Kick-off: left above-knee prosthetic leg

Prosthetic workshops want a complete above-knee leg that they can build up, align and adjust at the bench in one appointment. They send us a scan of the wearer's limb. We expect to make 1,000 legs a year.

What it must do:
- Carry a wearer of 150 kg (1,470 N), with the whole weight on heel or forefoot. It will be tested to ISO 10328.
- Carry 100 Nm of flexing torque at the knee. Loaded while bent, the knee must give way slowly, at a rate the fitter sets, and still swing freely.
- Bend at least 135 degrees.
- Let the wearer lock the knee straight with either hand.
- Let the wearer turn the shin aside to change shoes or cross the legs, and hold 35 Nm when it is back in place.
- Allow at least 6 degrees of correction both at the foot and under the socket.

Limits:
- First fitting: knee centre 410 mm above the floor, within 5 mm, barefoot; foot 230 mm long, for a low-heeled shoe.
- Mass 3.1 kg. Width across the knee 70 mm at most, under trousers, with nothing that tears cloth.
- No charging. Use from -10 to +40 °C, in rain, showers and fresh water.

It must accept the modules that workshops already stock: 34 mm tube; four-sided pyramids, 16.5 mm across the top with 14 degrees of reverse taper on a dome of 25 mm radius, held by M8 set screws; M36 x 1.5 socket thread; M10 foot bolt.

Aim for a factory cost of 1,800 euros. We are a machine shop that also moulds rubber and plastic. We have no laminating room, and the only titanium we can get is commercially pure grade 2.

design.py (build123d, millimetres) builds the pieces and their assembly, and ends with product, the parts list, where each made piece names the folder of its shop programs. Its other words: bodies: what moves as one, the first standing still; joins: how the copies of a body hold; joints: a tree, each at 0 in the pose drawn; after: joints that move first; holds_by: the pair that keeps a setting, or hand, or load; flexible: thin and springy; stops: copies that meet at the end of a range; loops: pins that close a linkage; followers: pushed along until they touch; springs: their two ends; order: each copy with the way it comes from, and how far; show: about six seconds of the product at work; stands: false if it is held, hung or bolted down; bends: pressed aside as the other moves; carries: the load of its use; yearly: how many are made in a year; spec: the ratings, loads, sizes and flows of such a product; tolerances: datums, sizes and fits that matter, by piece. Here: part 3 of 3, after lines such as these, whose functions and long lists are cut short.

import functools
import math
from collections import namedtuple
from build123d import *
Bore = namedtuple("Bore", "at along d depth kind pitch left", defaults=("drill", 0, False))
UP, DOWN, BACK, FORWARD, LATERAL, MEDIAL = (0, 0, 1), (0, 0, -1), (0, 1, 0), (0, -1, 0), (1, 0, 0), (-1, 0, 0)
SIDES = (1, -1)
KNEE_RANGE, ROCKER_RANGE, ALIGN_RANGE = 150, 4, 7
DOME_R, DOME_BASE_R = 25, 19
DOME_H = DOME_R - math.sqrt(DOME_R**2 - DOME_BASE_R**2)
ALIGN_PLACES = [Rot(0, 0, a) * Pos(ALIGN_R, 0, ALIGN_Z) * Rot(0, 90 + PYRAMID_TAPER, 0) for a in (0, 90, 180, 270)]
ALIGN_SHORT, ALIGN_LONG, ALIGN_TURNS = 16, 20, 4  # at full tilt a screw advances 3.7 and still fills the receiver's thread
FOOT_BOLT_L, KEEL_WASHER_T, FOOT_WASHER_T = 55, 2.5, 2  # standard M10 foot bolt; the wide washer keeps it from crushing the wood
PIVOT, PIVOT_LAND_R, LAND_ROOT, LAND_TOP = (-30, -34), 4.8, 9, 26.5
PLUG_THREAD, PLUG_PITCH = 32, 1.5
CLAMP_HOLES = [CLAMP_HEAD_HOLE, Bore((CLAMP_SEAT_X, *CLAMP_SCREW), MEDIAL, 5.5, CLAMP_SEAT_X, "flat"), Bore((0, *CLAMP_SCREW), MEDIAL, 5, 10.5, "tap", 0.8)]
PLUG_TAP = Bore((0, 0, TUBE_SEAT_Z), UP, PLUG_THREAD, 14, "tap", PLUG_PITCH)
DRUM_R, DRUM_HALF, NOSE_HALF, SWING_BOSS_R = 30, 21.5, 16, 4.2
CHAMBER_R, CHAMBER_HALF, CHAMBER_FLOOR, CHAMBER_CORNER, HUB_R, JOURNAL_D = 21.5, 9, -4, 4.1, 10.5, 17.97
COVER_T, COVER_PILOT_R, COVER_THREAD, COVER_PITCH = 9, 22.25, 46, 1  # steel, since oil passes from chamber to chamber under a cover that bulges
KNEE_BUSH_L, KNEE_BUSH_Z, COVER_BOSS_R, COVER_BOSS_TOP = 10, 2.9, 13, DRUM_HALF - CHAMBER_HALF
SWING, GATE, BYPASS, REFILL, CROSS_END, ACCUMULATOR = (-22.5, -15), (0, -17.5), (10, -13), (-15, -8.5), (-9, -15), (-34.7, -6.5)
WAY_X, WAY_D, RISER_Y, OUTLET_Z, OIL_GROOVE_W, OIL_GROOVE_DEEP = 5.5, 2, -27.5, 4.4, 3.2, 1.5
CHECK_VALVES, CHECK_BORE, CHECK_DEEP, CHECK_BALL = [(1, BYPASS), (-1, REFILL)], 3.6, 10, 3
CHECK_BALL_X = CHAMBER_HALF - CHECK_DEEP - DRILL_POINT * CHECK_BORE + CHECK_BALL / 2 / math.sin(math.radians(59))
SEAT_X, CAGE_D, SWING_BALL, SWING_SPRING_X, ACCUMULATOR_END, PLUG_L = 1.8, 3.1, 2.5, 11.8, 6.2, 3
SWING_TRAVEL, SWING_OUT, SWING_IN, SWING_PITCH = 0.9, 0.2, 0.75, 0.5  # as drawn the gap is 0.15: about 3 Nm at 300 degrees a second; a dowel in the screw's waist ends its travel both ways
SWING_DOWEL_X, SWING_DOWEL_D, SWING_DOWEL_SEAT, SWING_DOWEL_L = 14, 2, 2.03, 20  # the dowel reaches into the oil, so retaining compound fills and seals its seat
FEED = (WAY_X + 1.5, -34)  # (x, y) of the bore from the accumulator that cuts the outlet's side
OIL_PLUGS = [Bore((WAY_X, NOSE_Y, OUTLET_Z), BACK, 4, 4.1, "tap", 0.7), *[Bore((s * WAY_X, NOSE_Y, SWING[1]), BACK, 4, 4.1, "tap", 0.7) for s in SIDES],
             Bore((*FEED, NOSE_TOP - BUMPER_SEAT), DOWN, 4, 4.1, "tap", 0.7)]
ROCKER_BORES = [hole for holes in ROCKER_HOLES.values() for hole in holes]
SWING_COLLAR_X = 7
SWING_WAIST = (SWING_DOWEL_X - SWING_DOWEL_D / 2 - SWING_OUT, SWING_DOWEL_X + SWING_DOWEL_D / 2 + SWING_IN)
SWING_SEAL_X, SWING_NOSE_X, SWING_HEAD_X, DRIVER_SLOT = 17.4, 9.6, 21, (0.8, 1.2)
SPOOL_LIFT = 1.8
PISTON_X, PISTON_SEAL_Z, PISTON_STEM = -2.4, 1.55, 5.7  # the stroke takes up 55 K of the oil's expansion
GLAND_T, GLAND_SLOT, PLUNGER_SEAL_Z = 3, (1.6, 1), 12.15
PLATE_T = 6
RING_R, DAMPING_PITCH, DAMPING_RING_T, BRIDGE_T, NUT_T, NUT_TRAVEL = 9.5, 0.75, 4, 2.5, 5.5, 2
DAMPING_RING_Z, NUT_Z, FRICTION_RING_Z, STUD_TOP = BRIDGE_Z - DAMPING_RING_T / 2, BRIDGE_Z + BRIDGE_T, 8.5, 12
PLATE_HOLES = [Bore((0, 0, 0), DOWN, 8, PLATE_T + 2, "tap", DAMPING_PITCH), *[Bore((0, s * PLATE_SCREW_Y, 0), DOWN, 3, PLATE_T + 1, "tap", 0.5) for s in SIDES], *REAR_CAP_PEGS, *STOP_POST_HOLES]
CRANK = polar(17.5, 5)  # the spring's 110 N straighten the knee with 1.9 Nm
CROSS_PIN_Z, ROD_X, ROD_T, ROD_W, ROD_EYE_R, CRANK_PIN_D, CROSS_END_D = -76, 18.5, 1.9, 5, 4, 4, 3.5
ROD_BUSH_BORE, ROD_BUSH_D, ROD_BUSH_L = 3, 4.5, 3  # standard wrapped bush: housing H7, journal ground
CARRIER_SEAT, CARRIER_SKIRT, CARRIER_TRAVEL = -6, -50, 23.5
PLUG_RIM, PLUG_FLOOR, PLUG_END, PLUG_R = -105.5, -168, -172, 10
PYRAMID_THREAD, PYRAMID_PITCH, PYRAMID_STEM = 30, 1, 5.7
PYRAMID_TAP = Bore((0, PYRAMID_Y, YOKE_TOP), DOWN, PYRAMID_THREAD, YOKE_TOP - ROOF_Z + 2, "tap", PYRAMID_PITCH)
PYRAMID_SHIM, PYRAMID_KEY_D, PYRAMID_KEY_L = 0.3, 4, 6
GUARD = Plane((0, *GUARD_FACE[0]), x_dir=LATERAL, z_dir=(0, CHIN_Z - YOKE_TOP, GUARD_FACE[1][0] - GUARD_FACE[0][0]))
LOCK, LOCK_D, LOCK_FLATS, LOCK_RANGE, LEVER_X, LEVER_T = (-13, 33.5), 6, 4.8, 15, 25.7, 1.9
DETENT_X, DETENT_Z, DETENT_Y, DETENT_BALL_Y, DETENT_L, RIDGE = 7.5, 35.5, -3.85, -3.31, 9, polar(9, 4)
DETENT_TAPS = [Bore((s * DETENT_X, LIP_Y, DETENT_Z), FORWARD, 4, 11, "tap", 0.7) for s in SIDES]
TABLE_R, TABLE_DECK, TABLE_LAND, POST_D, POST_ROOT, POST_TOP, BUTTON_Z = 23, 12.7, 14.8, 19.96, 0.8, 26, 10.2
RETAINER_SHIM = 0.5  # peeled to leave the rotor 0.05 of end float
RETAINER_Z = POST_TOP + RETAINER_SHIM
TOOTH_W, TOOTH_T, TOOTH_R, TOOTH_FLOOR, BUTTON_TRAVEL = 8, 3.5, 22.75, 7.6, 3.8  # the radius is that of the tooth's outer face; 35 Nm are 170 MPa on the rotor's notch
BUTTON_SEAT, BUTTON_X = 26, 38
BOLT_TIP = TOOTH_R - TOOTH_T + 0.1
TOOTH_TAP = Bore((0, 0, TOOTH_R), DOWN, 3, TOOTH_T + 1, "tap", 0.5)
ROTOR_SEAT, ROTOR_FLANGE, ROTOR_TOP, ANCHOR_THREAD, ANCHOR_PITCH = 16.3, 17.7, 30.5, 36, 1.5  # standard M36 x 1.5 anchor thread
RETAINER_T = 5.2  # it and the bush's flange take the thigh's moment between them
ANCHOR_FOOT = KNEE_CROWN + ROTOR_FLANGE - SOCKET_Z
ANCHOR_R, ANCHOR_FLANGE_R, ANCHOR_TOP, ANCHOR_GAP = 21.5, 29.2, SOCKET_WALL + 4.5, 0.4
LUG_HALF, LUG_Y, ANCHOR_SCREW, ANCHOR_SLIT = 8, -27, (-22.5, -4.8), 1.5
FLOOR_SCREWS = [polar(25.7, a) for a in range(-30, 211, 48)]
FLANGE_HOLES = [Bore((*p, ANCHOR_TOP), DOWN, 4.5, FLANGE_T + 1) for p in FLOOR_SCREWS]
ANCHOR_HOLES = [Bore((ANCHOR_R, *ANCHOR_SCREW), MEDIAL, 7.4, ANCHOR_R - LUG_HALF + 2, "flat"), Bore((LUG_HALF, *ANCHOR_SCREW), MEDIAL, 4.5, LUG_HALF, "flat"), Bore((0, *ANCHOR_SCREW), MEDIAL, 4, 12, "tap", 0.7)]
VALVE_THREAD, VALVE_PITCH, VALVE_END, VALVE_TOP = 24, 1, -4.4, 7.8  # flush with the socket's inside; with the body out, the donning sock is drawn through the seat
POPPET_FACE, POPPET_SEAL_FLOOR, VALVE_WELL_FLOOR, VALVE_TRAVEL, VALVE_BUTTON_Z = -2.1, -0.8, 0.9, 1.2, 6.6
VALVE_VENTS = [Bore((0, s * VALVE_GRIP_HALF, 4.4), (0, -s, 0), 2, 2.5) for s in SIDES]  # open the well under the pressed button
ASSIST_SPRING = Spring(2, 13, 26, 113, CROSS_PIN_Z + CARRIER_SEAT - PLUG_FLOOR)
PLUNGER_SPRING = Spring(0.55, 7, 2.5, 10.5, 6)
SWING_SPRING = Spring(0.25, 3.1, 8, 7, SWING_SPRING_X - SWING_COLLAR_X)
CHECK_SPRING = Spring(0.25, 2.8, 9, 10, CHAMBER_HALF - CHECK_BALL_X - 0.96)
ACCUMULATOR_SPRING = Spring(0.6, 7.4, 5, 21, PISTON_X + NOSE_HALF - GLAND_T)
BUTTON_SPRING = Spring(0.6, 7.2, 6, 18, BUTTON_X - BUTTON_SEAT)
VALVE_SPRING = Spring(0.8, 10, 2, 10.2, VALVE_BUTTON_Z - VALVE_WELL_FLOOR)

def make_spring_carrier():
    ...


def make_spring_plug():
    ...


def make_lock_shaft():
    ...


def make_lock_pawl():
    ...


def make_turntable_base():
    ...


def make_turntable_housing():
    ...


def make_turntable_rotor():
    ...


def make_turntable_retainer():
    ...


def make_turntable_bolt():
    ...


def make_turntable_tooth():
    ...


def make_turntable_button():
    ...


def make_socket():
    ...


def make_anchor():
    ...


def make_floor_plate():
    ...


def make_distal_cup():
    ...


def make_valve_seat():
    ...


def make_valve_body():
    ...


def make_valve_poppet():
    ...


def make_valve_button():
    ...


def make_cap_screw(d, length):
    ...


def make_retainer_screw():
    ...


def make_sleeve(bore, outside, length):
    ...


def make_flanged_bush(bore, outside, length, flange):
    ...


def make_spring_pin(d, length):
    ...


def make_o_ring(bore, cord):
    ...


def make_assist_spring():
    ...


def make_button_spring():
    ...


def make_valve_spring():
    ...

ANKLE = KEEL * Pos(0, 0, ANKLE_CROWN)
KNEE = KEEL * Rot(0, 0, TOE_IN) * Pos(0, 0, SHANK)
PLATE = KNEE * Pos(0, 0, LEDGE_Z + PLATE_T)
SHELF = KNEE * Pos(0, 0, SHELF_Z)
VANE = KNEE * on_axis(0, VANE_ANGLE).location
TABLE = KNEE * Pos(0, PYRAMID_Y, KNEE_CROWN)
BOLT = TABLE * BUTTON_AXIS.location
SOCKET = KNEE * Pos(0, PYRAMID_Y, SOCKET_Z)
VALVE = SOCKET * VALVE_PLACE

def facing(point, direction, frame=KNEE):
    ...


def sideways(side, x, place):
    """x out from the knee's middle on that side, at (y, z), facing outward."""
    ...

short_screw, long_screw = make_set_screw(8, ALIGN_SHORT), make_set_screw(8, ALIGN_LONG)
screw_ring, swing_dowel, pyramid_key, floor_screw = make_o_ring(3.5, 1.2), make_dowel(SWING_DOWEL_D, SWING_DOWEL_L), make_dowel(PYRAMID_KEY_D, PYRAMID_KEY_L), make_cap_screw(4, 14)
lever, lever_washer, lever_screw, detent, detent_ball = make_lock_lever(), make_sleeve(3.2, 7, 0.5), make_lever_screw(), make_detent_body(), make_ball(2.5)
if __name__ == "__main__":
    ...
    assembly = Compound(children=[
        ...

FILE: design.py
        KNEE * Pos(0, 0, CROSS_PIN_Z) * make_spring_carrier(),  # Spring carrier-1
        KNEE * Pos(0, 0, PLUG_FLOOR) * make_assist_spring(),  # Assist spring-1
        KNEE * make_spring_plug(),  # Spring plug-1
        KNEE * Pos(0, *LOCK) * make_lock_shaft(),  # Lock shaft-1
        KNEE * Pos(0, *LOCK) * make_lock_pawl(),  # Lock pawl-1
        KNEE * Pos(0, LOCK[0], LOCK[1] - 4) * make_spring_pin(2, 8),  # Pawl pin-1
        *[KNEE * Pos(x, *LOCK) * Plane.YZ.location * lever for x in (LEVER_X, -LEVER_X - LEVER_T)],  # Lock lever
        *[sideways(s, LEVER_X + LEVER_T, LOCK) * lever_washer for s in SIDES],  # Lever washer
        *[sideways(s, LEVER_X + LEVER_T + 0.5, LOCK) * lever_screw for s in SIDES],  # Lever screw
        *[facing((s * DETENT_X, DETENT_Y, DETENT_Z), FORWARD) * detent for s in SIDES],  # Ball plunger body
        *[KNEE * Pos(s * DETENT_X, DETENT_BALL_Y, DETENT_Z) * detent_ball for s in SIDES],  # Ball plunger ball
        TABLE * make_turntable_base(),  # Turntable base-1
        TABLE * make_turntable_housing(),  # Turntable housing-1
        *[TABLE * p * Pos(0, 0, ALIGN_SHORT) * short_screw for p in ALIGN_PLACES],  # Alignment screw
        BOLT * make_turntable_bolt(),  # Turntable bolt-1
        BOLT * make_turntable_button(),  # Turntable button-1
        BOLT * Pos(0, 0, BUTTON_SEAT) * make_button_spring(),  # Button spring-1
        BOLT * make_turntable_tooth(),  # Turntable tooth-1
        TABLE * make_turntable_rotor(),  # Turntable rotor-1
        facing((0, 0, ROTOR_SEAT), DOWN, TABLE) * make_flanged_bush(20, 23, 11.5, 30),  # Turntable bush-1
        TABLE * Pos(0, 0, POST_TOP) * make_sleeve(8.4, 19, RETAINER_SHIM),  # Retainer shim-1
        TABLE * Pos(0, 0, RETAINER_Z) * make_turntable_retainer(),  # Turntable retainer-1
        TABLE * Pos(0, 0, RETAINER_Z + RETAINER_T) * make_retainer_screw(),  # Retainer screw-1
        SOCKET * make_anchor(),  # Anchor-1
        facing((LUG_HALF - 2, *ANCHOR_SCREW), LATERAL, SOCKET) * make_cap_screw(4, 14),  # Anchor screw-1
        SOCKET * make_socket(),  # Socket-1
        SOCKET * make_floor_plate(),  # Floor plate-1
        *[SOCKET * Pos(hole.at) * floor_screw for hole in FLANGE_HOLES],  # Floor screw
        SOCKET * make_distal_cup(),  # Distal cup-1
        VALVE * make_valve_seat(),  # Valve seat-1
        VALVE * make_valve_body(),  # Valve body-1
        VALVE * Pos(0, 0, 1) * make_o_ring(22, 1.5),  # Valve seal-1
        VALVE * Pos(0, 0, (POPPET_FACE + POPPET_SEAL_FLOOR) / 2) * make_o_ring(8, 1.5),  # Poppet seal-1
        VALVE * make_valve_poppet(),  # Valve poppet-1
        VALVE * Pos(0, 0, VALVE_WELL_FLOOR) * make_valve_spring(),  # Valve spring-1
        VALVE * make_valve_button(),  # Valve button-1
    ])


# ======== Product

def at(*point, frame=KNEE):
    return list((frame * Pos(*point)).position)


def way(direction, frame=KNEE):
    return list((frame * Pos(direction)).position - frame.position)


def put(names, direction=None, travel=30, frame=KNEE):
    return {"put": names if isinstance(names, list) else [names], **({"from": way(direction, frame), "travel": travel} if direction else {})}


def put_each_side(*names, travel=30):
    return [put(f"{name}-{k}", (s, 0, 0), travel) for name in names for k, s in enumerate(SIDES, 1)]


def pair(*names):
    return [f"{name}-{k}" for name in names for k in (1, 2)]


def one(*names):
    return [f"{name}-1" for name in names]


def thread(male, d, pitch, z0, z1):
    return {"male": male, "d": d, "pitch": pitch, "from": [0, 0, z0], "to": [0, 0, z1]}


def tapped(*holes):
    return [{"male": False, "d": h.d, "pitch": h.pitch, "from": list(h.at), "to": list(Vector(h.at) + Vector(h.along) * h.depth)} for h in holes if h.kind == "tap"]


def spring_between(name, spring, place, seat, moved):
    return {"copy": name, "from": [seat, at(0, 0, 0, frame=place)], "to": [moved, at(0, 0, spring.fitted, frame=place)]}


STAINLESS, ACETAL, WIRE = "stainless steel 316", "acetal (POM)", "stainless spring steel 301"
ALLOY = "aluminium 7075-T6"  # for salt water it is over-aged to T73 and its anodising sealed
HARD_STAINLESS = "stainless steel 420"  # hardened, the connectors to 40 HRC (yield 1000 MPa); for salt water it is 17-4PH
SILVER, STEEL, BLUE, SKIN = "anodised aluminium", "stainless steel", "#475c94", "#d4ae88"
MADE = {  # material, finish, threads that mate with other pieces
    "Foot shell": ("foam", SKIN + " plastic"), "Keel": ("maple", "maple"), "Toe belt": ("rubber NR", "black rubber"), "Heel wedge": ("foam", "white foam"), "Sole plug": ("foam", SKIN + " plastic"),
    "Foot adapter": (HARD_STAINLESS, STEEL), "Ankle receiver": (HARD_STAINLESS, STEEL), "Tube": ("aluminium 6061-T6", SILVER),
    "Frame": ("aluminium 6061-T6", SILVER, tapped(PLUG_TAP, *CLAMP_HOLES)), "Jacket": ("rubber EPDM", BLUE + " plastic"), "Rocker pin": (HARD_STAINLESS, STEEL),
    "Adjuster plate": (ALLOY, SILVER, tapped(*PLATE_HOLES)), "Damping screw": (STAINLESS, STEEL, [thread(True, 8, DAMPING_PITCH, -PLATE_T, -0.75)]),
    "Adjuster bridge": (ALLOY, SILVER, [thread(True, 10, 1, NUT_Z + 1.6, STUD_TOP)]),
    "Threshold nut": (STAINLESS, STEEL, [thread(False, 10, 1, 0, NUT_T)]), "Threshold sleeve": ("rubber NR", "black rubber"), "Rear cap": ("TPU", "black plastic"), "Rocker post": (STAINLESS, STEEL),
    "Rocker": (ALLOY, SILVER, tapped(*ROCKER_BORES, *[Bore((s * DRUM_HALF, 0, 0), (-s, 0, 0), COVER_THREAD, 7.5, "tap", COVER_PITCH) for s in SIDES])),
    "Chamber cover": (HARD_STAINLESS, STEEL, [thread(True, COVER_THREAD, COVER_PITCH, 4.9, COVER_T)]), "Hub seal": ("PTFE", "white plastic"), "Abutment seal": ("rubber NBR", "black rubber"),
    "Vane shaft": (HARD_STAINLESS, STEEL), "Vane seal": ("rubber NBR", "black rubber"), "Axle": (HARD_STAINLESS, STEEL),
    "Swing seat": ("brass C360", "brass"), "Swing pin": ("brass C360", "brass"), "Swing screw": (STAINLESS, STEEL, [thread(True, 5, SWING_PITCH, SWING_NOSE_X, SWING_WAIST[0])]), "Feed spool": ("brass C360", "brass"),
    "Stance plunger": (STAINLESS, STEEL), "Plunger gland": (STAINLESS, STEEL, [thread(True, 10, 0.75, 0, GLAND_T)]), "Accumulator piston": ("brass C360", "brass"),
    "Yoke": (ALLOY, SILVER, tapped(PYRAMID_TAP, *DETENT_TAPS)), "Knee pyramid": (HARD_STAINLESS, STEEL, [thread(True, PYRAMID_THREAD, PYRAMID_PITCH, -DOME_H - PYRAMID_STEM, -DOME_H - 1.6)]),
    "Front guard": ("TPU", BLUE + " plastic"), "Side cap": ("TPU", BLUE + " plastic"), "Valve cap": ("TPU", BLUE + " plastic"),
    "Assist rod": (STAINLESS, STEEL), "Crank pin": (HARD_STAINLESS, STEEL), "Cross pin": (STAINLESS, STEEL), "Spring carrier": (ACETAL, "white plastic"),
    "Spring plug": ("aluminium 6061-T6", SILVER, [thread(True, PLUG_THREAD, PLUG_PITCH, -134, -124)]),
    "Lock shaft": (HARD_STAINLESS, STEEL), "Lock pawl": (HARD_STAINLESS, STEEL), "Lock lever": (STAINLESS, STEEL),
    "Turntable base": (HARD_STAINLESS, STEEL), "Turntable housing": ("ASA", "#6f747e plastic"), "Turntable button": (ACETAL, "black plastic"),
    "Turntable bolt": (STAINLESS, STEEL, [thread(True, 3, 0.5, BOLT_TIP, TOOTH_R - 0.9)]), "Turntable tooth": (HARD_STAINLESS, STEEL, tapped(TOOTH_TAP)),
    "Turntable rotor": (HARD_STAINLESS, STEEL, [thread(True, ANCHOR_THREAD, ANCHOR_PITCH, 20.2, ROTOR_TOP)]), "Turntable retainer": ("phosphor bronze", "bronze"),
    "Anchor": (HARD_STAINLESS, STEEL, [thread(False, ANCHOR_THREAD, ANCHOR_PITCH, ANCHOR_FOOT, ANCHOR_TOP), *tapped(*ANCHOR_HOLES)]),
    "Floor plate": (STAINLESS, STEEL), "Socket": ("PETG", "#ddb092 plastic"), "Distal cup": ("ABS", "#ddb092 plastic"),
    "Valve seat": ("brass C360", "brass", [thread(False, VALVE_THREAD, VALVE_PITCH, VALVE_END, 0)]), "Valve body": ("brass C360", "brass", [thread(True, VALVE_THREAD, VALVE_PITCH, VALVE_END, 0)]),
    "Valve poppet": (STAINLESS, STEEL), "Valve button": (ACETAL, "#a9a7a5 plastic"),
    **{name + " spring": (WIRE, STEEL) for name in ("Assist", "Plunger", "Swing", "Check", "Accumulator", "Button", "Valve")},
}
STANDARD = {
    "Foot washer": "ISO7089 M10", "Foot bolt": f"ISO4762 M10x{FOOT_BOLT_L}", "Long alignment screw": f"ISO4026 M8x{ALIGN_LONG}", "Alignment screw": f"ISO4026 M8x{ALIGN_SHORT}",
    "Clamp screw": "ISO4762 M5x16", "Plate screw": "ISO4762 M3x10", "Anchor screw": "ISO4762 M4x14", "Retainer screw": "ISO10642 M8x16", "Lever screw": "ISO7380 M3x6", "Lever washer": "ISO7089 M3",
    "Floor screw": "ISO4762 M4x14", "Oil plug": f"ISO4026 M4x{PLUG_L}", "Filler plug": "ISO4026 M3x3",
    "Swing dowel": f"ISO2338 {SWING_DOWEL_D}x{SWING_DOWEL_L}", "Pyramid key": f"ISO2338 {PYRAMID_KEY_D}x{PYRAMID_KEY_L}", "Check ball": f"BALL {CHECK_BALL}", "Swing ball": f"BALL {SWING_BALL}",
    "Cover seal": "ORING 42x1.5", "Hub seal ring": "ORING 21x1", "Stem seal": "ORING 2.4x1", "Swing seal": "ORING 3.5x1.2", "Friction ring": "ORING 3.5x1.2", "Piston seal": "ORING 6.3x1",
    "Valve seal": "ORING 22x1.5", "Poppet seal": "ORING 8x1.5",  # soft silicone, so that fingers and the valve's spring squeeze them; the rings in the oil are NBR 90 and the piston's NBR 70
}
BUSH = {"material": "stainless steel strip with sintered bronze and PTFE lining", "finish": STEEL}
DETENT = {"bought": "ball plunger M4 x 9, slot, stainless, heavy spring, 12 to 22 N", "material": STEEL, "finish": STEEL}
ANKLE_SCREWS, KNEE_SCREWS = pair("Long alignment screw", "Alignment screw"), [f"Alignment screw-{k}" for k in (3, 4, 5, 6)]
PLUGS, SOCKET_SCREWS = ([f"{name}-{k + 1}" for k in range(len(places))] for name, places in (("Oil plug", OIL_PLUGS), ("Floor screw", FLOOR_SCREWS)))
UNLOCKED = {"lock": LOCK_RANGE, "rocker": 0}
CHECK_NAMES, SWING_NAMES = ("bypass", "refill"), ("flexion valve", "extension valve")
SWING_RANGE = [-360 * SWING_IN / SWING_PITCH, 360 * SWING_OUT / SWING_PITCH]  # left-hand threads: clockwise damps more
QUARTERS = ("lateral", "rear", "medial", "front")
PYRAMID_JOINTS = [("ankle", "foot", "shank", ANKLE, ANKLE_SCREWS, "Foot adapter-1"), ("thigh", "yoke", "turntable", TABLE, KNEE_SCREWS, "Knee pyramid-1")]


def alignment(name, on, moves, frame, screws, pyramid):
    """A pyramid joint tilts on its dome once its four screws are backed off."""
    backed_off = {f"{name} screw {q}": -360 * ALIGN_TURNS for q in QUARTERS}
    return [{"name": name + " alignment", "type": "ball", "on": on, "moves": moves, "at": at(0, 0, -DOME_R, frame=frame), "axis": way(UP),
             "range": {"tilt": [-ALIGN_RANGE, ALIGN_RANGE], "lean": [-ALIGN_RANGE, ALIGN_RANGE], "turn": [-ALIGN_RANGE, ALIGN_RANGE]}, "after": backed_off, "lifts_off": True,
             "holds_by": [screws[0], pyramid]},  # all four screws hold it; it turns and lifts off only while they are out, and they square it again
            *[{"name": n, "type": "screw", "on": moves, "moves": n, "at": at(0, 0, 0, frame=frame * p), "axis": way(DOWN, frame * p), "pitch": 1.25, "range": [turns, 0]}
              for (n, turns), p in zip(backed_off.items(), ALIGN_PLACES)]]


def put_in_socket(names):
    return {"put": names, "path": [way((0, 0, 30)), way((15, 20, 330))]}


def put_alignment_screws(screws, frame):
    return [put(name, UP, 22, frame * p) for name, p in zip(screws, ALIGN_PLACES)]


product = {
    "name": "Above-knee prosthetic leg with rotary hydraulic knee",
    "yearly": 1000,

    "pieces": {
        **{name: {"folder": name.lower().replace(" ", "_"), **dict(zip(("material", "finish", "threads"), facts))} for name, facts in MADE.items()},
        **{name: {"folder": "bumper", "material": "TPU", "finish": "black rubber"} for name in ("Extension bumper", "Rocker stop")},
        **{name: {"bought": size, **({"finish": STEEL} if size.startswith("ISO") else {})} for name, size in STANDARD.items()},  # A4 for salt water, the screws A4-80
        "Keel washer": {"bought": "large washer ISO 7093 for M10, 10.5 x 30 x 2.5", "material": STEEL, "finish": STEEL, "grams": 12.2},
        "Pawl pin": {"bought": "slotted spring pin ISO 8752 2 x 8", "material": "stainless spring steel", "finish": STEEL, "grams": 0.12},
        "Pivot bush": {"bought": "flanged composite bush 8 x 10 x 9.5, flange 15", **BUSH, "grams": 2.75},
        "Turntable bush": {"bought": "flanged composite bush 20 x 23 x 11.5, flange 30", **BUSH, "grams": 11.5},
        "Knee bush": {"bought": f"PTFE-lined plain bush 18 x 20 x {KNEE_BUSH_L}", **BUSH, "grams": 4.4},
        "Rod bush": {"bought": f"wrapped composite bush {ROD_BUSH_BORE} x {ROD_BUSH_D} x {ROD_BUSH_L}", **BUSH, "grams": 0.2},
        "Pyramid shim": {"bought": f"laminated peel shim 30.2 x 38 x {PYRAMID_SHIM}", "material": STEEL, "finish": STEEL, "grams": 1},
        "Retainer shim": {"bought": f"laminated peel shim 8.4 x 19 x {RETAINER_SHIM}", "material": STEEL, "finish": STEEL, "grams": 0.9},
        "Circlip": {"bought": "shaft circlip DIN 471 12 x 1, groove 11.5 x 1.1", "material": "stainless spring steel", "finish": STEEL, "grams": 0.5, "flexible": True},
        "Ball plunger body": {**DETENT, "grams": 0.67, "threads": [thread(True, 4, 0.7, -DETENT_L, 0)]},
        "Ball plunger ball": {**DETENT, "grams": 0.064},
    },
    "bodies": {
        "foot": one("Foot shell"),
        "shank": one("Ankle receiver", "Tube", "Frame", "Jacket", "Clamp screw", "Rocker pin", "Rocker stop", "Adjuster plate", "Adjuster bridge", "Rear cap", "Spring plug") + pair("Plate screw", "Rocker post"),
        "damping ring": one("Damping screw", "Friction ring"),
        "threshold ring": one("Threshold nut", "Threshold sleeve"),
        "rocker": one("Rocker", "Extension bumper", "Abutment seal", "Plunger spring", "Accumulator spring", "Filler plug") + PLUGS
        + pair("Pivot bush", "Chamber cover", "Cover seal", "Hub seal", "Hub seal ring", "Knee bush", "Check spring", "Swing seat", "Swing spring", "Swing dowel", "Plunger gland"),
        "feed spool": one("Feed spool"),
        "swing ball": one("Swing ball") + pair("Swing pin"),
        **{name: [f"Check ball-{k}"] for k, name in enumerate(CHECK_NAMES, 1)},
        "plunger": one("Stance plunger", "Stem seal"),
        "piston": one("Accumulator piston", "Piston seal"),
        "flexion valve": one("Swing screw", "Swing seal"),
        "extension valve": ["Swing screw-2", "Swing seal-2"],
        "yoke": one("Yoke", "Vane shaft", "Vane seal", "Axle", "Knee pyramid", "Pyramid shim", "Front guard") + pair("Pyramid key", "Circlip", "Side cap", "Valve cap", "Crank pin", "Ball plunger body"),
        "lock": one("Lock shaft", "Lock pawl", "Pawl pin") + pair("Lock lever", "Lever washer", "Lever screw"),
        **{f"detent {k}": [f"Ball plunger ball-{k}"] for k in (1, 2)},
        "carrier": one("Spring carrier", "Assist spring"),
        "rods": one("Cross pin") + pair("Assist rod", "Rod bush"),
        "turntable": one("Turntable base", "Turntable housing", "Button spring", "Retainer shim", "Turntable retainer", "Retainer screw"),
        "button": one("Turntable bolt", "Turntable button", "Turntable tooth"),
        "socket": one("Turntable rotor", "Turntable bush", "Anchor", "Anchor screw", "Floor plate", "Socket", "Distal cup", "Valve seat", "Valve body", "Valve seal", "Poppet seal", "Valve spring") + SOCKET_SCREWS,
        "poppet": one("Valve poppet", "Valve button"),
        **{f"{name} screw {q}": [copy] for name, _, _, _, screws, _ in PYRAMID_JOINTS for q, copy in zip(QUARTERS, screws)},
    },
    # The leg is passive: the wearer's hip and weight move it, so it has no drives, supply or cables.
    "joints": [
        *alignment(*PYRAMID_JOINTS[0]),
        {"name": "rocker", "type": "hinge", "on": "shank", "moves": "rocker", "at": at(0, *PIVOT), "axis": way(MEDIAL), "range": [0, ROCKER_RANGE], "after": {"knee": 0}},
        {"name": "knee", "type": "hinge", "on": "rocker", "moves": "yoke", "at": at(0, 0, 0), "axis": way(MEDIAL), "range": [0, KNEE_RANGE], "after": UNLOCKED,
         "holds_by": "load"},  # the wearer swings it, the oil brakes it and the pawl locks it
        *alignment(*PYRAMID_JOINTS[1]),
        {"name": "turntable", "type": "hinge", "on": "turntable", "moves": "socket", "at": at(0, 0, POST_TOP - 5, frame=TABLE), "axis": way(UP), "after": {"button": BUTTON_TRAVEL},
         "holds_by": one("Turntable tooth", "Turntable rotor")},
        {"name": "button", "type": "slide", "on": "turntable", "moves": "button", "at": at(0, 0, TOOTH_R, frame=BOLT), "axis": way(LATERAL), "range": [0, BUTTON_TRAVEL]},
        {"name": "lock", "type": "hinge", "on": "yoke", "moves": "lock", "at": at(0, *LOCK), "axis": way(LATERAL), "range": [0, LOCK_RANGE], "holds_by": one("Ball plunger ball", "Lock pawl")},
        *[{"name": f"detent {k}", "type": "slide", "on": "yoke", "moves": f"detent {k}", "at": at(s * DETENT_X, DETENT_Y, DETENT_Z), "axis": way(BACK), "range": [-0.1, 0.7]} for k, s in enumerate(SIDES, 1)],
        {"name": "plunger", "type": "slide", "on": "rocker", "moves": "plunger", "at": at(0, 0, PLUNGER_SEAL_Z, frame=SHELF), "axis": way(UP), "range": [0, 2.5]},
        {"name": "accumulator", "type": "slide", "on": "rocker", "moves": "piston", "at": at(0, *ACCUMULATOR), "axis": way(MEDIAL), "range": [-3.6, ACCUMULATOR_SPRING.fitted - PISTON_STEM], "holds_by": "load"},
        {"name": "carrier", "type": "slide", "on": "shank", "moves": "carrier", "at": at(0, 0, -110), "axis": way(DOWN), "range": [-0.5, CARRIER_TRAVEL], "after": UNLOCKED},
        {"name": "rods", "type": "hinge", "on": "carrier", "moves": "rods", "at": at(0, 0, CROSS_PIN_Z), "axis": way(LATERAL)},
        {"name": "feed", "type": "slide", "on": "rocker", "moves": "feed spool", "at": at(*FEED, OUTLET_Z), "axis": way(UP), "range": [0, SPOOL_LIFT], "holds_by": "load"},
        {"name": "stance damping", "type": "screw", "on": "shank", "moves": "damping ring", "at": at(0, 0, -3, frame=PLATE), "axis": way(UP), "pitch": DAMPING_PITCH, "range": [-360, 0],
         "holds_by": one("Friction ring", "Adjuster bridge")},
        {"name": "stance threshold", "type": "screw", "on": "shank", "moves": "threshold ring", "at": at(0, 0, NUT_Z + 3, frame=PLATE), "axis": way(UP), "pitch": 1, "range": [0, 360 * NUT_TRAVEL],
         "holds_by": one("Threshold sleeve", "Rocker")},
        *[{"name": name, "type": "screw", "on": "rocker", "moves": name, "at": at(s * SWING_SPRING_X, *SWING), "axis": way((-s, 0, 0)), "pitch": -SWING_PITCH, "range": SWING_RANGE,
           "holds_by": [seal, "Rocker-1"]} for name, seal, s in zip(SWING_NAMES, pair("Swing seal"), SIDES)],
        {"name": "swing ball", "type": "slide", "on": "rocker", "moves": "swing ball", "at": at(0, *SWING), "axis": way(LATERAL), "range": [-SWING_TRAVEL, SWING_TRAVEL], "holds_by": "load"},
        *[{"name": name, "type": "slide", "on": "rocker", "moves": name, "at": at(s * CHECK_BALL_X, *p), "axis": way((s, 0, 0)), "range": [0, 3], "holds_by": "load"}
          for name, (s, p) in zip(CHECK_NAMES, CHECK_VALVES)],
        {"name": "air valve", "type": "slide", "on": "socket", "moves": "poppet", "at": at(0, 0, -3, frame=VALVE), "axis": way(DOWN, VALVE), "range": [0, VALVE_TRAVEL]},
    ],
    "stops": [{"joint": joint, "at": value, "between": one(*names)} for joint, value, *names in (
        ("knee", 0, "Yoke", "Extension bumper"), ("knee", KNEE_RANGE, "Yoke", "Rocker"), ("rocker", 0, "Rocker", "Rocker stop"), ("rocker", ROCKER_RANGE, "Rocker", "Rocker post"),
        ("feed", 0, "Feed spool", "Rocker"),
        ("stance damping", -360, "Damping screw", "Adjuster plate"), ("stance damping", 0, "Damping screw", "Adjuster bridge"),
        ("stance threshold", 0, "Threshold nut", "Adjuster bridge"), ("stance threshold", 360 * NUT_TRAVEL, "Threshold nut", "Rocker post"),
        ("lock", 0, "Lock pawl", "Rocker"), ("lock", LOCK_RANGE, "Lock pawl", "Yoke"), ("plunger", 0, "Stance plunger", "Plunger gland"),
        ("button", 0, "Turntable tooth", "Turntable housing"), ("button", BUTTON_TRAVEL, "Turntable tooth", "Turntable base"),
        ("air valve", 0, "Valve poppet", "Valve body"), ("air valve", VALVE_TRAVEL, "Valve button", "Valve body"))]
    + [{"joint": name, "at": end, "between": [f"Swing screw-{k}", f"Swing dowel-{k}"]} for k, name in enumerate(SWING_NAMES, 1) for end in SWING_RANGE]
    + [{"joint": "swing ball", "at": s * SWING_TRAVEL, "between": [f"Swing pin-{k}", f"Swing screw-{k}"]} for k, s in enumerate(SIDES, 1)]
    + [{"joint": "feed", "at": SPOOL_LIFT, "between": ["Feed spool-1", PLUGS[-1]]}],
    "loops": [{"between": ["rods", "yoke"], "at": at(ROD_X + ROD_T / 2, *CRANK), "axis": way(LATERAL)}],
    "followers": [{"joint": "plunger", "between": one("Stance plunger", "Damping screw"), "toward": -1},
                  *[{"joint": f"detent {k}", "between": [f"Ball plunger ball-{k}", "Lock pawl-1"], "toward": -1} for k in (1, 2)]],
    "bends": [one("Threshold sleeve", "Rocker"), one("Threshold sleeve", "Plunger gland")],
    "springs": [
        spring_between("Assist spring-1", ASSIST_SPRING, KNEE * Pos(0, 0, PLUG_FLOOR), "shank", "carrier"),
        spring_between("Plunger spring-1", PLUNGER_SPRING, SHELF * Pos(0, 0, GLAND_T + 1), "plunger", "rocker"),
        spring_between("Accumulator spring-1", ACCUMULATOR_SPRING, sideways(-1, -PISTON_X, ACCUMULATOR), "piston", "rocker"),
        spring_between("Swing spring-1", SWING_SPRING, sideways(1, SWING_COLLAR_X, SWING), "swing ball", "flexion valve"),
        spring_between("Swing spring-2", SWING_SPRING, sideways(-1, SWING_COLLAR_X, SWING), "swing ball", "extension valve"),
        *[spring_between(copy, CHECK_SPRING, sideways(s, CHAMBER_HALF - CHECK_SPRING.fitted, p), name, "rocker") for copy, name, (s, p) in zip(pair("Check spring"), CHECK_NAMES, CHECK_VALVES)],
        spring_between("Button spring-1", BUTTON_SPRING, BOLT * Pos(0, 0, BUTTON_SEAT), "turntable", "button"),
        spring_between("Valve spring-1", VALVE_SPRING, VALVE * Pos(0, 0, VALVE_WELL_FLOOR), "socket", "poppet"),
    ],
    "joins": [
        *[[*one(a, b), how] for a, b, how in (
            ("Toe belt", "Keel", "glue"), ("Heel wedge", "Keel", "glue"), *[("Foot shell", inner, "overmould") for inner in ("Keel", "Toe belt", "Heel wedge")], ("Sole plug", "Foot shell", "press"),
            ("Ankle receiver", "Tube", "press"), ("Frame", "Tube", "clamp"), ("Jacket", "Frame", "overmould"), ("Rocker pin", "Frame", "press"), ("Rocker stop", "Frame", "press"),
            ("Extension bumper", "Rocker", "press"), ("Axle", "Yoke", "press"), ("Axle", "Vane shaft", "press"),
            ("Threshold sleeve", "Threshold nut", "press"), ("Rear cap", "Adjuster plate", "press"), ("Knee pyramid", "Yoke", "glue"), ("Front guard", "Yoke", "press"), ("Pawl pin", "Lock shaft", "press"),
            ("Turntable housing", "Turntable base", "glue"), ("Turntable button", "Turntable bolt", "press"),
            ("Turntable bush", "Turntable rotor", "press"), ("Anchor", "Socket", "glue"), ("Distal cup", "Socket", "glue"), ("Valve seat", "Socket", "glue"), ("Valve button", "Valve poppet", "press"))],
        *[[copy, "Rocker-1", "press"] for copy in pair("Pivot bush", "Swing seat")],
        *[[copy, "Rocker-1", "glue"] for copy in (*PLUGS, *pair("Plunger gland", "Swing dowel"), "Filler plug-1")],  # anaerobic sealant
        *[[copy, "Knee pyramid-1", "glue"] for copy in pair("Pyramid key")],  # retaining compound
        *[[copy, "Lock shaft-1", "glue"] for copy in pair("Lever screw")], [*one("Retainer screw", "Turntable base"), "glue"], [*one("Turntable bolt", "Turntable tooth"), "glue"],  # threadlocker
        *[[copy, "Rocker-1", "glue"] for copy in pair("Chamber cover")], *[[copy, "Yoke-1", "glue"] for copy in pair("Ball plunger body")],  # medium-strength threadlocker
        *[[copy, "Yoke-1", "press"] for copy in pair("Side cap", "Valve cap", "Crank pin")],
        *[[copy, "Adjuster plate-1", "press"] for copy in pair("Rocker post")],
        *[["Cross pin-1", copy, "press"] for copy in pair("Assist rod")],
        *[[bush, seat, "press"] for bush, seat in zip(pair("Knee bush", "Rod bush"), pair("Chamber cover", "Assist rod"))],
    ],
    "order": [
        *[{"group": f"cover-{k}", "steps": [put(f"Chamber cover-{k}"), put(f"Knee bush-{k}", (s, 0, 0), 12), *[put(f"{name}-{k}", (-s, 0, 0), 6) for name in ("Hub seal ring", "Hub seal", "Cover seal")]]}
          for k, s in enumerate(SIDES, 1)],
        *[{"group": f"swing adjuster-{k}", "steps": [put(f"Swing screw-{k}"), put(f"Swing seal-{k}", (s, 0, 0), 6)]} for k, s in enumerate(SIDES, 1)],
        {"group": "vane", "steps": [put("Vane shaft-1"), put("Vane seal-1", LATERAL, 12, VANE)]},
        {"group": "plunger", "steps": [put("Stance plunger-1"), put("Stem seal-1", UP, 10), put("Plunger spring-1", UP, 16)]},
        {"group": "piston", "steps": [put("Accumulator piston-1"), put("Piston seal-1", LATERAL, 6)]},
        {"group": "upper part", "steps": [
            put("Yoke-1"), put("Lock pawl-1", DOWN, 75), put("Lock shaft-1", LATERAL, 60), put("Pawl pin-1", UP, 20), *put_each_side("Lock lever", "Lever washer", "Lever screw", travel=12),
            *[put([f"Ball plunger body-{k}", f"Ball plunger ball-{k}"], BACK, 40) for k in (1, 2)],
            put("Pyramid shim-1", UP, 5), put("Knee pyramid-1", UP, 12), put(pair("Pyramid key"), DOWN, 75), put("Front guard-1", UP, 10, KNEE * GUARD.location)]},
        {"group": "assist", "steps": [put("Spring carrier-1"), put("Cross pin-1", LATERAL, 35), *put_each_side("Assist rod", "Rod bush", travel=6)]},
        {"group": "knee head", "steps": [
            put("Rocker-1"), *put_each_side("Pivot bush"), put("Swing seat-2", MEDIAL), put("Swing ball-1", LATERAL), put("Swing seat-1", LATERAL),
            *put_each_side("Swing pin", "Swing spring", "@swing adjuster", "Check ball", "Check spring"), put(pair("Swing dowel"), FORWARD), put("@plunger", DOWN), put("Plunger gland-1", DOWN, 12),
            put("@piston", MEDIAL), put("Accumulator spring-1", MEDIAL), put("Plunger gland-2", MEDIAL), put("Feed spool-1", UP),
            put("@cover-2", MEDIAL, 20), put("Abutment seal-1", LATERAL, 35), put("@vane", LATERAL, 50), put("@cover-1", LATERAL, 20),
            put(PLUGS[:-1], FORWARD, 10), put([PLUGS[-1], "Filler plug-1"], UP, 20),  # after filling with oil under vacuum
            put("Extension bumper-1", UP, 20), put("@upper part", UP, 70), put("Axle-1", LATERAL, 65), *put_each_side("Circlip", travel=6),
            {"put": ["@assist"], "path": [way((0, 0, -5.5)), way((0, -3, -6.5)), way((0, 0, -50))]}, *put_each_side("Crank pin", "Side cap", "Valve cap", travel=15)]},
        {"group": "damping ring", "steps": [put("Damping screw-1"), put("Friction ring-1", UP, 20)]},
        {"group": "adjusters", "steps": [put("Adjuster plate-1"), put("@damping ring", UP, 10), put("Adjuster bridge-1", UP), put("Threshold nut-1", UP, 20), put(pair("Rocker post"), UP),
                                         put("Threshold sleeve-1", UP, 15), put("Rear cap-1", UP, 30)]},
        {"group": "knee", "steps": [
            put("Frame-1"), put("Jacket-1", FORWARD, 90),  # the jacket is moulded on the frame
            {"put": ["Rocker stop-1"], "from": way(BACK), "travel": 80}, put("@knee head", UP, 150), put("Rocker pin-1", MEDIAL, 60), put("@adjusters", BACK, 60),
            put(pair("Plate screw"), DOWN, 120), put("Assist spring-1", DOWN, 100), put("Spring plug-1", DOWN, 80), put("Clamp screw-1", LATERAL, 40)]},
        {"group": "pylon", "steps": [put("Ankle receiver-1"), put("Tube-1", UP, 45)]},
        {"group": "bolt", "steps": [put("Turntable bolt-1"), put("Turntable button-1", MEDIAL, 12), put("Button spring-1", LATERAL, 25)]},
        {"group": "rotor", "steps": [put("Turntable rotor-1"), put("Turntable bush-1", DOWN, 20)]},
        {"group": "turntable", "steps": [put("Turntable base-1"), put("Turntable housing-1", DOWN), put("Turntable tooth-1", UP, 22), put("@bolt", MEDIAL), put("@rotor", UP, 20),
                                         put("Retainer shim-1", UP, 10), put("Turntable retainer-1", UP, 10), put("Retainer screw-1", UP, 20)]},
        {"group": "air valve", "steps": [put("Valve body-1"), *[put(name, DOWN, 20, VALVE) for name in one("Valve seal", "Poppet seal", "Valve poppet")],
                                         *[put(name, UP, 15, VALVE) for name in one("Valve spring", "Valve button")]]},
        {"group": "socket", "steps": [put("Socket-1"), put_in_socket(one("Anchor")), put("Floor plate-1", DOWN, 15), put_in_socket(SOCKET_SCREWS), put_in_socket(one("Distal cup")),
                                      put("Valve seat-1", UP, 20, VALVE), put("@air valve", UP, 20, VALVE)]},
        put("Keel-1"), put("Toe belt-1", DOWN, 10), put("Heel wedge-1", BACK, 40), put("Foot shell-1", DOWN, 90),  # the shell is foamed round them
        put("Foot adapter-1", UP, 20), put("Keel washer-1", DOWN, 60), put("Foot washer-1", DOWN, 60), put("Foot bolt-1", DOWN, 100), put("Sole plug-1", DOWN, 40),
        put("@pylon", UP), *put_alignment_screws(ANKLE_SCREWS, ANKLE), put("@knee", UP, 50),
        put("@turntable", UP), *put_alignment_screws(KNEE_SCREWS, TABLE), put("@socket", UP), put("Anchor screw-1", LATERAL, 60),
    ],
    "show": [
        {"move": {"lock": LOCK_RANGE}, "seconds": 0.3},
        {"move": {"rocker": ROCKER_RANGE, "knee": 0}, "seconds": 0.4},  # heel strike
        {"move": {"rocker": 0, "knee": 0}, "seconds": 0.3},
        {"move": {"rocker": 0, "knee": 65}, "seconds": 0.6},  # swing
        {"move": {"rocker": 0, "knee": 0}, "seconds": 0.6},
        {"move": {"rocker": 0, "knee": 110}, "seconds": 1.2},  # sitting down
        {"move": {"button": BUTTON_TRAVEL}, "seconds": 0.2},
        {"move": {"turntable": 90}, "seconds": 0.7},  # crossing the legs
        {"move": {"turntable": 0}, "seconds": 0.7},
        {"move": {"button": 0}, "seconds": 0.2},
        {"move": {"rocker": 0, "knee": 0}, "seconds": 1},
        {"move": {"lock": 0}, "seconds": 0.3},
    ],
    "tolerances": {"Rocker": {"features": [{"at": [s * CHAMBER_HALF, 0, -HUB_R - 2], "place": 0.02} for s in SIDES]}},  # the cover seats set the oil gap beside the vane
    "stands": False,  # in use the wearer's thigh holds it
    "carries": [{"on": ["Socket-1"], "newtons": 1470}],  # a wearer of 150 kg
    "spec": {
        "grams": 3100,
        "loads": [{"joint": "knee", "newton_metres": 100}, {"joint": "turntable", "newton_metres": 35}],
        "flows": [{"of": "oil", "bar": 320, "in": at(0, 16, 4), "out": at(WAY_X, -23, OUTLET_Z), "open": {"plunger": 0}, "shut": {"plunger": 2}, "bore": 1.2},
                  {"of": "air", "bar": 0.3, "in": at(7.25, 0, VALVE_END + 0.5, frame=VALVE), "out": at(*VALVE_VENTS[0].at, frame=VALVE), "open": {"air valve": VALVE_TRAVEL}, "shut": {"air valve": 0}, "bore": 1.2}],
    },
}
